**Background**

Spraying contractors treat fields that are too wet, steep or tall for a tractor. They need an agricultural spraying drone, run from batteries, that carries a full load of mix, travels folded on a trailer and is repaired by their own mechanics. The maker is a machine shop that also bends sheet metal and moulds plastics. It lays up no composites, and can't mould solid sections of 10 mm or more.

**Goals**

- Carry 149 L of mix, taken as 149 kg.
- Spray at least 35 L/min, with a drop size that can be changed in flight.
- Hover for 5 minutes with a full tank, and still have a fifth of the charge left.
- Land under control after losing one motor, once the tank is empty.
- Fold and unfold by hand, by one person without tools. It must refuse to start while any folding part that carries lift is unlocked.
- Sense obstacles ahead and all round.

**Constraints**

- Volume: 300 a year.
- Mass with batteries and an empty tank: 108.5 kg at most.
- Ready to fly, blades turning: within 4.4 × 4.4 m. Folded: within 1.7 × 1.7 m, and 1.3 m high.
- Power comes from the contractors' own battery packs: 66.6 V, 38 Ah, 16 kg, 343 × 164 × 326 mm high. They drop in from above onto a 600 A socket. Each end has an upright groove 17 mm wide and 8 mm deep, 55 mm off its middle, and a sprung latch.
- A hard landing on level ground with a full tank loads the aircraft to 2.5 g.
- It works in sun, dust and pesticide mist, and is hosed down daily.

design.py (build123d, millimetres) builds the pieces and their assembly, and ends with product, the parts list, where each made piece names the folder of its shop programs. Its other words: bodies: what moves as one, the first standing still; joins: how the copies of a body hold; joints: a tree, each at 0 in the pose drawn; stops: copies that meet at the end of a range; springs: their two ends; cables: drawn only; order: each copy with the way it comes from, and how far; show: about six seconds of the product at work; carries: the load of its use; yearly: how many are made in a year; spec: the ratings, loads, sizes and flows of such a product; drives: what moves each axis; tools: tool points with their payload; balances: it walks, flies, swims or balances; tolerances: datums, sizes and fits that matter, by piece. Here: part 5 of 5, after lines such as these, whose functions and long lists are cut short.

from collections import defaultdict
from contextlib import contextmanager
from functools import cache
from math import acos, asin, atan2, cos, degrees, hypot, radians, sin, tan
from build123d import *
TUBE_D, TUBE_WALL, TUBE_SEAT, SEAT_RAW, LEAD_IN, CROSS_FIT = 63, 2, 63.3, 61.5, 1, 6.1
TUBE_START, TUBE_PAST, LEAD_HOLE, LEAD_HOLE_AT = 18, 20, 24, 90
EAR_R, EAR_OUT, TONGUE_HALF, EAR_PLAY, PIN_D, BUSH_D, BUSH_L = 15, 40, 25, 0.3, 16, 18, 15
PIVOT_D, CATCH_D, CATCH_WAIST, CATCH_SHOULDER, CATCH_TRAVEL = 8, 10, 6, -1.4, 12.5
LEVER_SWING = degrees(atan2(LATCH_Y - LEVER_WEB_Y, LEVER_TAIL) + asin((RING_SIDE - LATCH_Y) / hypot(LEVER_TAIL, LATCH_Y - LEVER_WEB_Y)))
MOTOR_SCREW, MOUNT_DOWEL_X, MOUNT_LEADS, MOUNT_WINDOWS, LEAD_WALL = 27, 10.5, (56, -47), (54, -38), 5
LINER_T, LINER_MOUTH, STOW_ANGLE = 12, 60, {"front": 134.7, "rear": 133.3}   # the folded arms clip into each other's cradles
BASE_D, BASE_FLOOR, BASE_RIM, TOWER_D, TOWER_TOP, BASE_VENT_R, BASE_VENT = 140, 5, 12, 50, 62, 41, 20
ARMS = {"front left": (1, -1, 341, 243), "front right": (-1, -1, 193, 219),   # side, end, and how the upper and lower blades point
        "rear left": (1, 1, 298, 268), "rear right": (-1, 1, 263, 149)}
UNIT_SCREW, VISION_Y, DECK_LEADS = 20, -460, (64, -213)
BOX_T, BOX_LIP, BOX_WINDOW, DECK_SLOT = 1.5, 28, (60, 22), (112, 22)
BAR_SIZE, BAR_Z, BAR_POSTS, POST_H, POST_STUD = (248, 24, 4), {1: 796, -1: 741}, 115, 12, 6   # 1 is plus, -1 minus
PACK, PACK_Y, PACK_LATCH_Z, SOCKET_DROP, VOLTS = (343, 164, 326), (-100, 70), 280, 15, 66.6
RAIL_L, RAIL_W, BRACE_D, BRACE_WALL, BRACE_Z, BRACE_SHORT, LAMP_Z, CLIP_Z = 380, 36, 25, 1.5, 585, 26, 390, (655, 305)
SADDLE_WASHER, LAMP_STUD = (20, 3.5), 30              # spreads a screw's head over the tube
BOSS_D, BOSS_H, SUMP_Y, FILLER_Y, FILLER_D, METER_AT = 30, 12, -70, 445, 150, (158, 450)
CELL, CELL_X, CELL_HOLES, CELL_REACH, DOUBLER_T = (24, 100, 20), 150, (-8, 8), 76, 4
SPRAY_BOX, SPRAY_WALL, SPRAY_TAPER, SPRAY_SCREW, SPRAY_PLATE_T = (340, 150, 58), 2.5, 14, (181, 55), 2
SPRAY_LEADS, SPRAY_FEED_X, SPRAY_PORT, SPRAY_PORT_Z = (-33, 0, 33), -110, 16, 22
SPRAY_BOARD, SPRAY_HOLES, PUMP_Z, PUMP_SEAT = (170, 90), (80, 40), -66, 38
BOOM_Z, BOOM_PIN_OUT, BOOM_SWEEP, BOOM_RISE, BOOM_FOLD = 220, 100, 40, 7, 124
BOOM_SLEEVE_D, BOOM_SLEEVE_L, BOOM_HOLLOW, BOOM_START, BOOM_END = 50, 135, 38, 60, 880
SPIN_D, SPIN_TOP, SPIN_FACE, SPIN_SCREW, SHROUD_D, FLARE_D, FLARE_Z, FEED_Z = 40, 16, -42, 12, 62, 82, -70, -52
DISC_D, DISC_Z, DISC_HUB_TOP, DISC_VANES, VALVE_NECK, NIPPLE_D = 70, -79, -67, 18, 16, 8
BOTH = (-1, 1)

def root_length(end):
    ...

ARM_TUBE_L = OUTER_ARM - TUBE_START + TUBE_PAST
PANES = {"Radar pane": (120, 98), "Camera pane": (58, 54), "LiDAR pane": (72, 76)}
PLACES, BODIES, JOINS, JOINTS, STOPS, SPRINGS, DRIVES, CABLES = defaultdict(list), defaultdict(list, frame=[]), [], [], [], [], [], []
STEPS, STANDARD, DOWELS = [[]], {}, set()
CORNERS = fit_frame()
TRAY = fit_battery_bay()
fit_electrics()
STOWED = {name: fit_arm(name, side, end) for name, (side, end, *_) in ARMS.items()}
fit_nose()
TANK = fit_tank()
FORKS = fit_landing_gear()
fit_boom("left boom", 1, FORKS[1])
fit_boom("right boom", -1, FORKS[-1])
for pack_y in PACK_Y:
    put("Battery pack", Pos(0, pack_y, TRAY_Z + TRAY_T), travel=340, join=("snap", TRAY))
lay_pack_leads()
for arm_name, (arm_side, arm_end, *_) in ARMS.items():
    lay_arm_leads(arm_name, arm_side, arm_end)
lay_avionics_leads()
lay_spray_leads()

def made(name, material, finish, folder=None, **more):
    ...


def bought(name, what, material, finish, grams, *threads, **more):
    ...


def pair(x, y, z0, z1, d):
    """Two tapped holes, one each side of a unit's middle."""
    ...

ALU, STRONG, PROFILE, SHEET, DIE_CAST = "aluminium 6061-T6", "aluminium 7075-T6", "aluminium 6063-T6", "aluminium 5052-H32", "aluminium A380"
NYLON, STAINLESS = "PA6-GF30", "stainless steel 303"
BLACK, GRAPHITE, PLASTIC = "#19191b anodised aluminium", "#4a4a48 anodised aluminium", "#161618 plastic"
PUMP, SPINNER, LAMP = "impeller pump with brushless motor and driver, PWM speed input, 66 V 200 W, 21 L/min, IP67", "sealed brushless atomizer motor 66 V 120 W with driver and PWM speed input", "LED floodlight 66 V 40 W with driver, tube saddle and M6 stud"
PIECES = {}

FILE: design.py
for entry in [
    *[made(name, ALU, BLACK) for name in ("Cross beam", "Corner block", "Hinge fork", "Hinge sleeve", "Latch lever", "Controller saddle", "Mount collar",
                                          "Bearing spacer", "Blade clamp", "Left landing frame", "Right landing frame", "Front brace", "Boom centre tube", "Tank hanger", "Tank bracket", "Tray doubler", "Boom fork", "Boom sleeve")],
    *[made(name, STRONG, BLACK) for name in ("Arm socket", "Blade hub")],
    *[bought(name, f"roll-wrapped carbon fibre tube {d} x {wall}, cut to {length} and drilled", "carbon fibre epoxy", PLASTIC, round(0.00487 * (d - wall) * wall * length))
      for name, d, wall, length in (("Front root tube", TUBE_D, TUBE_WALL, root_length(-1)), ("Rear root tube", TUBE_D, TUBE_WALL, root_length(1)), ("Arm tube", TUBE_D, TUBE_WALL, ARM_TUBE_L),
                                    ("Boom tube", BRACE_D, BRACE_WALL, BOOM_END - BOOM_START))],
    *[made(name, ALU, GRAPHITE) for name in ("Side beam", "Motor mount", "Leg rail")],
    *[made(name, SHEET, BLACK) for name in ("Avionics deck", "Battery tray", "Tank strap", "Spray box plate", "Rotor shield")],
    *[made(name, NYLON, PLASTIC) for name in ("Brace clamp A", "Brace clamp B", "Boom clamp A", "Boom clamp B", "Outer shell A", "Outer shell B", "Inner shell A", "Inner shell B", "CCW blade", "CW blade",
                                              "CCW blade face", "CW blade face", "Controller cap", "Atomizer shroud")],
    made("Catch bolt", STAINLESS, "stainless steel"), made("Pivot sleeve", STAINLESS, "stainless steel"), made("Latch cam", "stainless steel 420", "stainless steel"),
    *[made(name, "acrylic", "#0c0c18 plastic") for name in PANES],
    *[made(name, "FR4", "green") for name in ("Controller board", "Power board", "Spray board")],
    made("Motor base", DIE_CAST, "#4a4a48 paint"), made("Motor bell", DIE_CAST, "#74736f paint"), made("Motor shaft", "stainless steel 420", "stainless steel"),
    made("Arm cradle", PROFILE, GRAPHITE), made("Controller case", PROFILE, GRAPHITE), made("Heat sink", PROFILE, GRAPHITE), made("Power box cover", SHEET, GRAPHITE), made("Plus bar", "copper", "tin"), made("Minus bar", "copper", "tin"),
    made("Red lens", "PC", "#d0604a plastic", "lamp_lens"), made("Green lens", "PC", "#8fd0a0 plastic", "lamp_lens"),
    made("Catch button", "PA6", "#e8551c plastic"), made("Catch spring", "stainless steel 304", "stainless steel"),
    made("Nose shell", "ASA", "#d6d018 plastic"), made("Vent grille", "ASA", PLASTIC), made("Tank", "HDPE", "#e2e0da plastic"), made("Spray box cover", "ASA", PLASTIC),
    made("Atomizer disc", "acetal (POM)", PLASTIC), made("Knuckle disc", "acetal (POM)", PLASTIC), made("Pack guide", "acetal (POM)", PLASTIC), made("Power box liner", "PC", "clear"),
    made("Cradle liner", "rubber EPDM", "black rubber"), made("Spray box gasket", "foam", "black rubber"), made("Power box gasket", "foam", "black rubber"),
    *[{name: {"bought": standard, "finish": "stainless steel"}} for name, (standard, _) in STANDARD.items()],
    {"Bearing outer ring": {"bought": "BEARING 6004"}, "Bearing inner ring": {"bought": "BEARING 6004"}, "Clinch standoff": {"bought": "STANDOFF M3x8"}},
    bought("Stator", "frameless outrunner motor 132 x 36, 36 slots, 42 poles, 66 V 4.7 kW, 9.5 kW peak", "copper", "copper", 1250),
    bought("Magnet ring", "frameless outrunner motor 132 x 36, 36 slots, 42 poles, 66 V 4.7 kW, 9.5 kW peak", "steel", "nickel", 490),
    bought("Hinge bush", "wrapped composite bush 16 x 18 x 15", "mild steel strip with sintered bronze and PTFE lining", "tin-plated steel", 6),
    bought("Friction washer", "PTFE washer 16.2 x 30 x 0.5", "PTFE", "white plastic", 0.6),
    bought("Bore circlip", "bore circlip DIN 472 42 x 1.75, groove 44.5 x 1.85", "spring steel", "blackened spring steel", 5.4),
    bought("Wave washer", "wave spring washer for bearing 6004, 41.6 x 35 x 0.5, 75 N", "spring steel", "bright steel", 1.6, flexible=True),
    bought("Disc spring", "disc spring DIN 2093 A, 20 x 10.2 x 1.1, 1520 N, stainless", "stainless spring steel", "stainless steel", 2),
    bought("Lever buffer", "rubber buffer 10 x 23 with an M4 insert", "rubber EPDM", "black rubber", 3, (False, 4, (0, 0, 0), (0, 0, 7))),
    bought("Lead bush", "flanged silicone bush for a 4 mm hole, 6.5 long", "silicone", "black rubber", 0.1),
    bought("Gap filler", "two-part thermal gap filler, 5 W/mK, insulating", "silicone", "#8a9ab0 rubber", 24),
    bought("Supply socket", "sealed keyed panel socket, two poles of 160 A and six signal pins", "PA66 V0", PLASTIC, 20),
    bought("Supply plug", "sealed keyed angled plug with latch, two poles of 160 A and six signal pins", "PA66 V0", PLASTIC, 22),
    bought("Phase socket", "sealed keyed panel socket, three poles of 160 A", "PA66 V0", PLASTIC, 18),
    bought("Phase plug", "sealed keyed plug with latch, three poles of 160 A", "PA66 V0", PLASTIC, 20),
    bought("Feed plug", "in-line plug and socket, two poles of 45 A and two signal pins", "PA66 V0", "#e0b818 plastic", 16),
    bought("Board standoff", "male-female hexagon standoff M3 x 8 + 4, 5.5 across flats, brass", "brass", "brass", 1.8, (True, 3, (0, 0, 0), (0, 0, -4)), (False, 3, (0, 0, 8), (0, 0, 2))),
    bought("Bar insulator", "standoff insulator M5 x 12, 600 V", "PBT-GF30 V0", "#8a2418 plastic", 7, (True, 5, (0, 0, 0), (0, 0, -POST_STUD)), (False, 5, (0, 0, POST_H), (0, 0, POST_H - 7))),
    bought("Flight controller", "flight controller 12 V 5 W, with two damped inertial units, barometer and compass, IP67", "aluminium", "#2a2a2e paint", 220, *pair(UNIT_SCREW, 0, 0, 8, 4)),
    bought("RTK radio", "dual-antenna RTK receiver and data link 12 V 5 W, IP67", "aluminium", "#2a2a2e paint", 150, *pair(UNIT_SCREW, 0, 0, 8, 4)),
    bought("CAN hub", "CAN hub, 18 ports with fused outputs, 12 V 1 W, IP67", "aluminium", "#2a2a2e paint", 90, *pair(UNIT_SCREW, 0, 0, 8, 4)),
    bought("Front radar", "millimetre-wave obstacle radar 12 V 6 W, IP67", "PC", PLASTIC, 260, *pair(UNIT_SCREW, 0, 0, 8, 4)),
    bought("Vision unit", "camera and LiDAR module 12 V 6 W, IP67", "aluminium", "#2a2a2e paint", 310, *pair(UNIT_SCREW, 0, 0, -8, 4)),
    bought("Scanning radar", "360 degree millimetre-wave radar 12 V 10 W, IP67", "PC", "#2c2c2e plastic", 480, (True, 20, (0, 0, 0), (0, 0, -16))),
    bought("RTK antenna", "helical GNSS antenna with M12 stud", "PC", "#2c2c2e plastic", 35, (True, 12, (0, 0, 0), (0, 0, -12))),
    bought("Whip aerial", "2.4 GHz whip aerial with M6 foot", "PC", PLASTIC, 40, (False, 6, (0, 0, 0), (0, 0, 10))),
    bought("Battery pack", "lithium battery pack 18S 66.6 V 38 Ah with protection, thermistors, fuse, switch and latches", "PC-ABS V0", "#1e1e20 plastic", 16000),
    bought("Battery socket", "polarised battery connector 600 A, 900 A peak, twelve blades, two CAN pins and guide horns", "copper", PLASTIC, 220, *pair(48, 0, 0, 12, 5)),
    bought("Load cell", "beam load cell 100 kg, tapped", "aluminium", "aluminium", 110, *[(False, 6, (0, y, 0), (0, y, -CELL[2])) for y in (*CELL_HOLES, -CELL_REACH)]),
    bought("Rear load cell", "beam load cell 300 kg", "aluminium", "aluminium", 145),
    bought("Weld boss", "spin-weld boss with M6 insert", "HDPE", "#e2e0da plastic", 8, (False, 6, (0, 0, BOSS_H), (0, 0, 1.5))),
    bought("Drain elbow", "spin-weld hose elbow 10", "HDPE", "#e2e0da plastic", 6),
    bought("Filler neck", "spin-weld tank neck 150", "HDPE", "#e2e0da plastic", 110, (True, FILLER_D, (0, 0, 30), (0, 0, 6))),
    bought("Tank lid", "vented tank lid 150 with seal", "PP", "#4a4e55 plastic", 170, (False, FILLER_D, (0, 0, 8), (0, 0, 30))),
    bought("Sump strainer", "spin-weld sump strainer, 50 mesh, two M32 ports", "HDPE", PLASTIC, 230, *[(False, 32, (s * PUMP_SEAT, 0, PUMP_Z), (s * 22, 0, PUMP_Z)) for s in BOTH]),
    bought("Pump body", PUMP, "PP-GF30", PLASTIC, 620, (True, 32, (0, 0, 0), (0, 0, -14))), bought("Pump impeller", PUMP, "PP-GF30", "white plastic", 70),
    bought("Flow meter", "electromagnetic flow meter 12 V, 25 L/min", "PP-GF30", PLASTIC, 150, (True, 6, (0, 0, 0), (0, 0, -9))),
    bought("Level sensor", "ultrasonic level sensor 12 V", "PP-GF30", PLASTIC, 80, (True, 6, (0, 0, 0), (0, 0, -9))),
    bought("Floodlight", LAMP, "aluminium", "#3a3a3a paint", 230, (True, 6, (0, 0, -LAMP_STUD), (0, 0, -10))), bought("Floodlight glass", LAMP, "PC", "#f4f4ff plastic", 30),
    *[bought(name, "nylon cable tie, 7.6 wide, round a tube and its leads", "pa66", PLASTIC, 3) for name in ("Leg tie", "Boom tie")],
    *[bought(f"Dowel {d}x{length}", f"hardened dowel pin {d} m6 x {length}, stainless, ISO 8734", "hardened stainless steel", "stainless steel", round(0.0061 * d * d * length, 1)) for d, length in sorted(DOWELS)],
    bought("Hinge pin", "shoulder screw 16 x 80, M12, ISO 7379, 12.9, zinc flake coated", "alloy steel 12.9", "zinc steel", 176, (True, 12, (0, 0, -2 * EAR_OUT), (0, 0, -2 * EAR_OUT - 18))),
    bought("Latch bolt", "cap screw M6 x 80, ISO 4762, 12.9, zinc flake coated", "alloy steel 12.9", "zinc steel", 20, (True, 6, (0, 0, -56), (0, 0, -80))),
    bought("Latch switch", "inductive proximity switch 4 x 22, 1 mm on all metals, 12 V NPN, with lead", "stainless steel", "stainless steel", 2),
    bought("Arm lug", "tubular cable lug 16 mm2, M5", "copper", "tin", 8), bought("Pack lug", "tubular cable lug 50 mm2, M6", "copper", "tin", 27),
    bought("Board lug", "ring terminal 2.5 mm2, M6", "copper", "tin", 1.2),
    *[bought(f"{name} grommet", f"oval rubber grommet for a slot {w} x {h}", "rubber EPDM", "black rubber", 5) for name, (w, h) in (("Deck", DECK_SLOT), ("Cover", BOX_WINDOW))],
    bought("Atomizer motor", SPINNER, "aluminium", "#2a2a2e paint", 170, *pair(0, SPIN_SCREW, SPIN_FACE, SPIN_FACE + 7, 3)),
    bought("Atomizer shaft", SPINNER, "stainless steel", "stainless steel", 24, (False, 4, (0, 0, DISC_Z + 2), (0, 0, DISC_Z + 11))),
    *[bought(f"{name} grommet", f"rubber grommet for a {hole} mm hole in a {wall} mm wall", "rubber EPDM", "black rubber", 2)
      for name, hole, wall in (("Tube", LEAD_HOLE, TUBE_WALL), ("Mount", LEAD_HOLE, LEAD_WALL), ("Motor", BASE_VENT, BASE_FLOOR), ("Box", SPRAY_PORT, SPRAY_WALL))],
    bought("Saddle washer", "saddle washer M6 for a 35 mm tube", "PA6", PLASTIC, 2),
    bought("Feed nipple", "barbed side-outlet nozzle 8, for a 10 mm hose", "PP", PLASTIC, 2),
    bought("Drip valve", "solenoid anti-drip valve 12 V 3 W, FKM seat", "PP-GF30", PLASTIC, 60),
]:
    PIECES |= entry

WORK = {drive["joint"]: 1080 for drive in DRIVES}
STOW = {name: value + WORK.get(name, 0) for values in STOWED.values() for name, value in values.items()}
SHOW = [{"move": WORK, "seconds": 2.6, "steady": True},
        {"move": STOW | {f"{arm} safety": CATCH_TRAVEL for arm in ARMS} | {f"{side} boom fold": BOOM_FOLD for side in ("left", "right")}, "seconds": 1.2},
        {"move": {f"{arm} latch": LEVER_SWING for arm in ARMS}, "seconds": 0.4},
        *[{"move": {f"{row} {side} fold": angle for side in ("left", "right")}, "seconds": 1} for row, angle in STOW_ANGLE.items()]]
product = {
    "name": "Coaxial crop spraying drone",
    "yearly": 300,
    "pieces": PIECES,
    "bodies": BODIES,
    "joins": JOINS,
    "joints": JOINTS,
    "stops": STOPS,
    "springs": SPRINGS,
    "drives": DRIVES,
    "cables": CABLES,
    "order": STEPS[0],
    # The frame's dowel holes are reamed through beam and corner block at once, with the frame screwed up square in its jig.
    "tolerances": {"together": [["Cross beam", "Corner block"], ["Side beam", "Corner block"]]},
    "balances": True,
    "tools": [{"on": TANK, "at": [0, 150, 480], "payload_kg": 149}],
    "carries": [{"on": [TANK], "newtons": 1460}],
    "show": SHOW,
    "spec": {"grams": 108500, "volts": VOLTS},
}
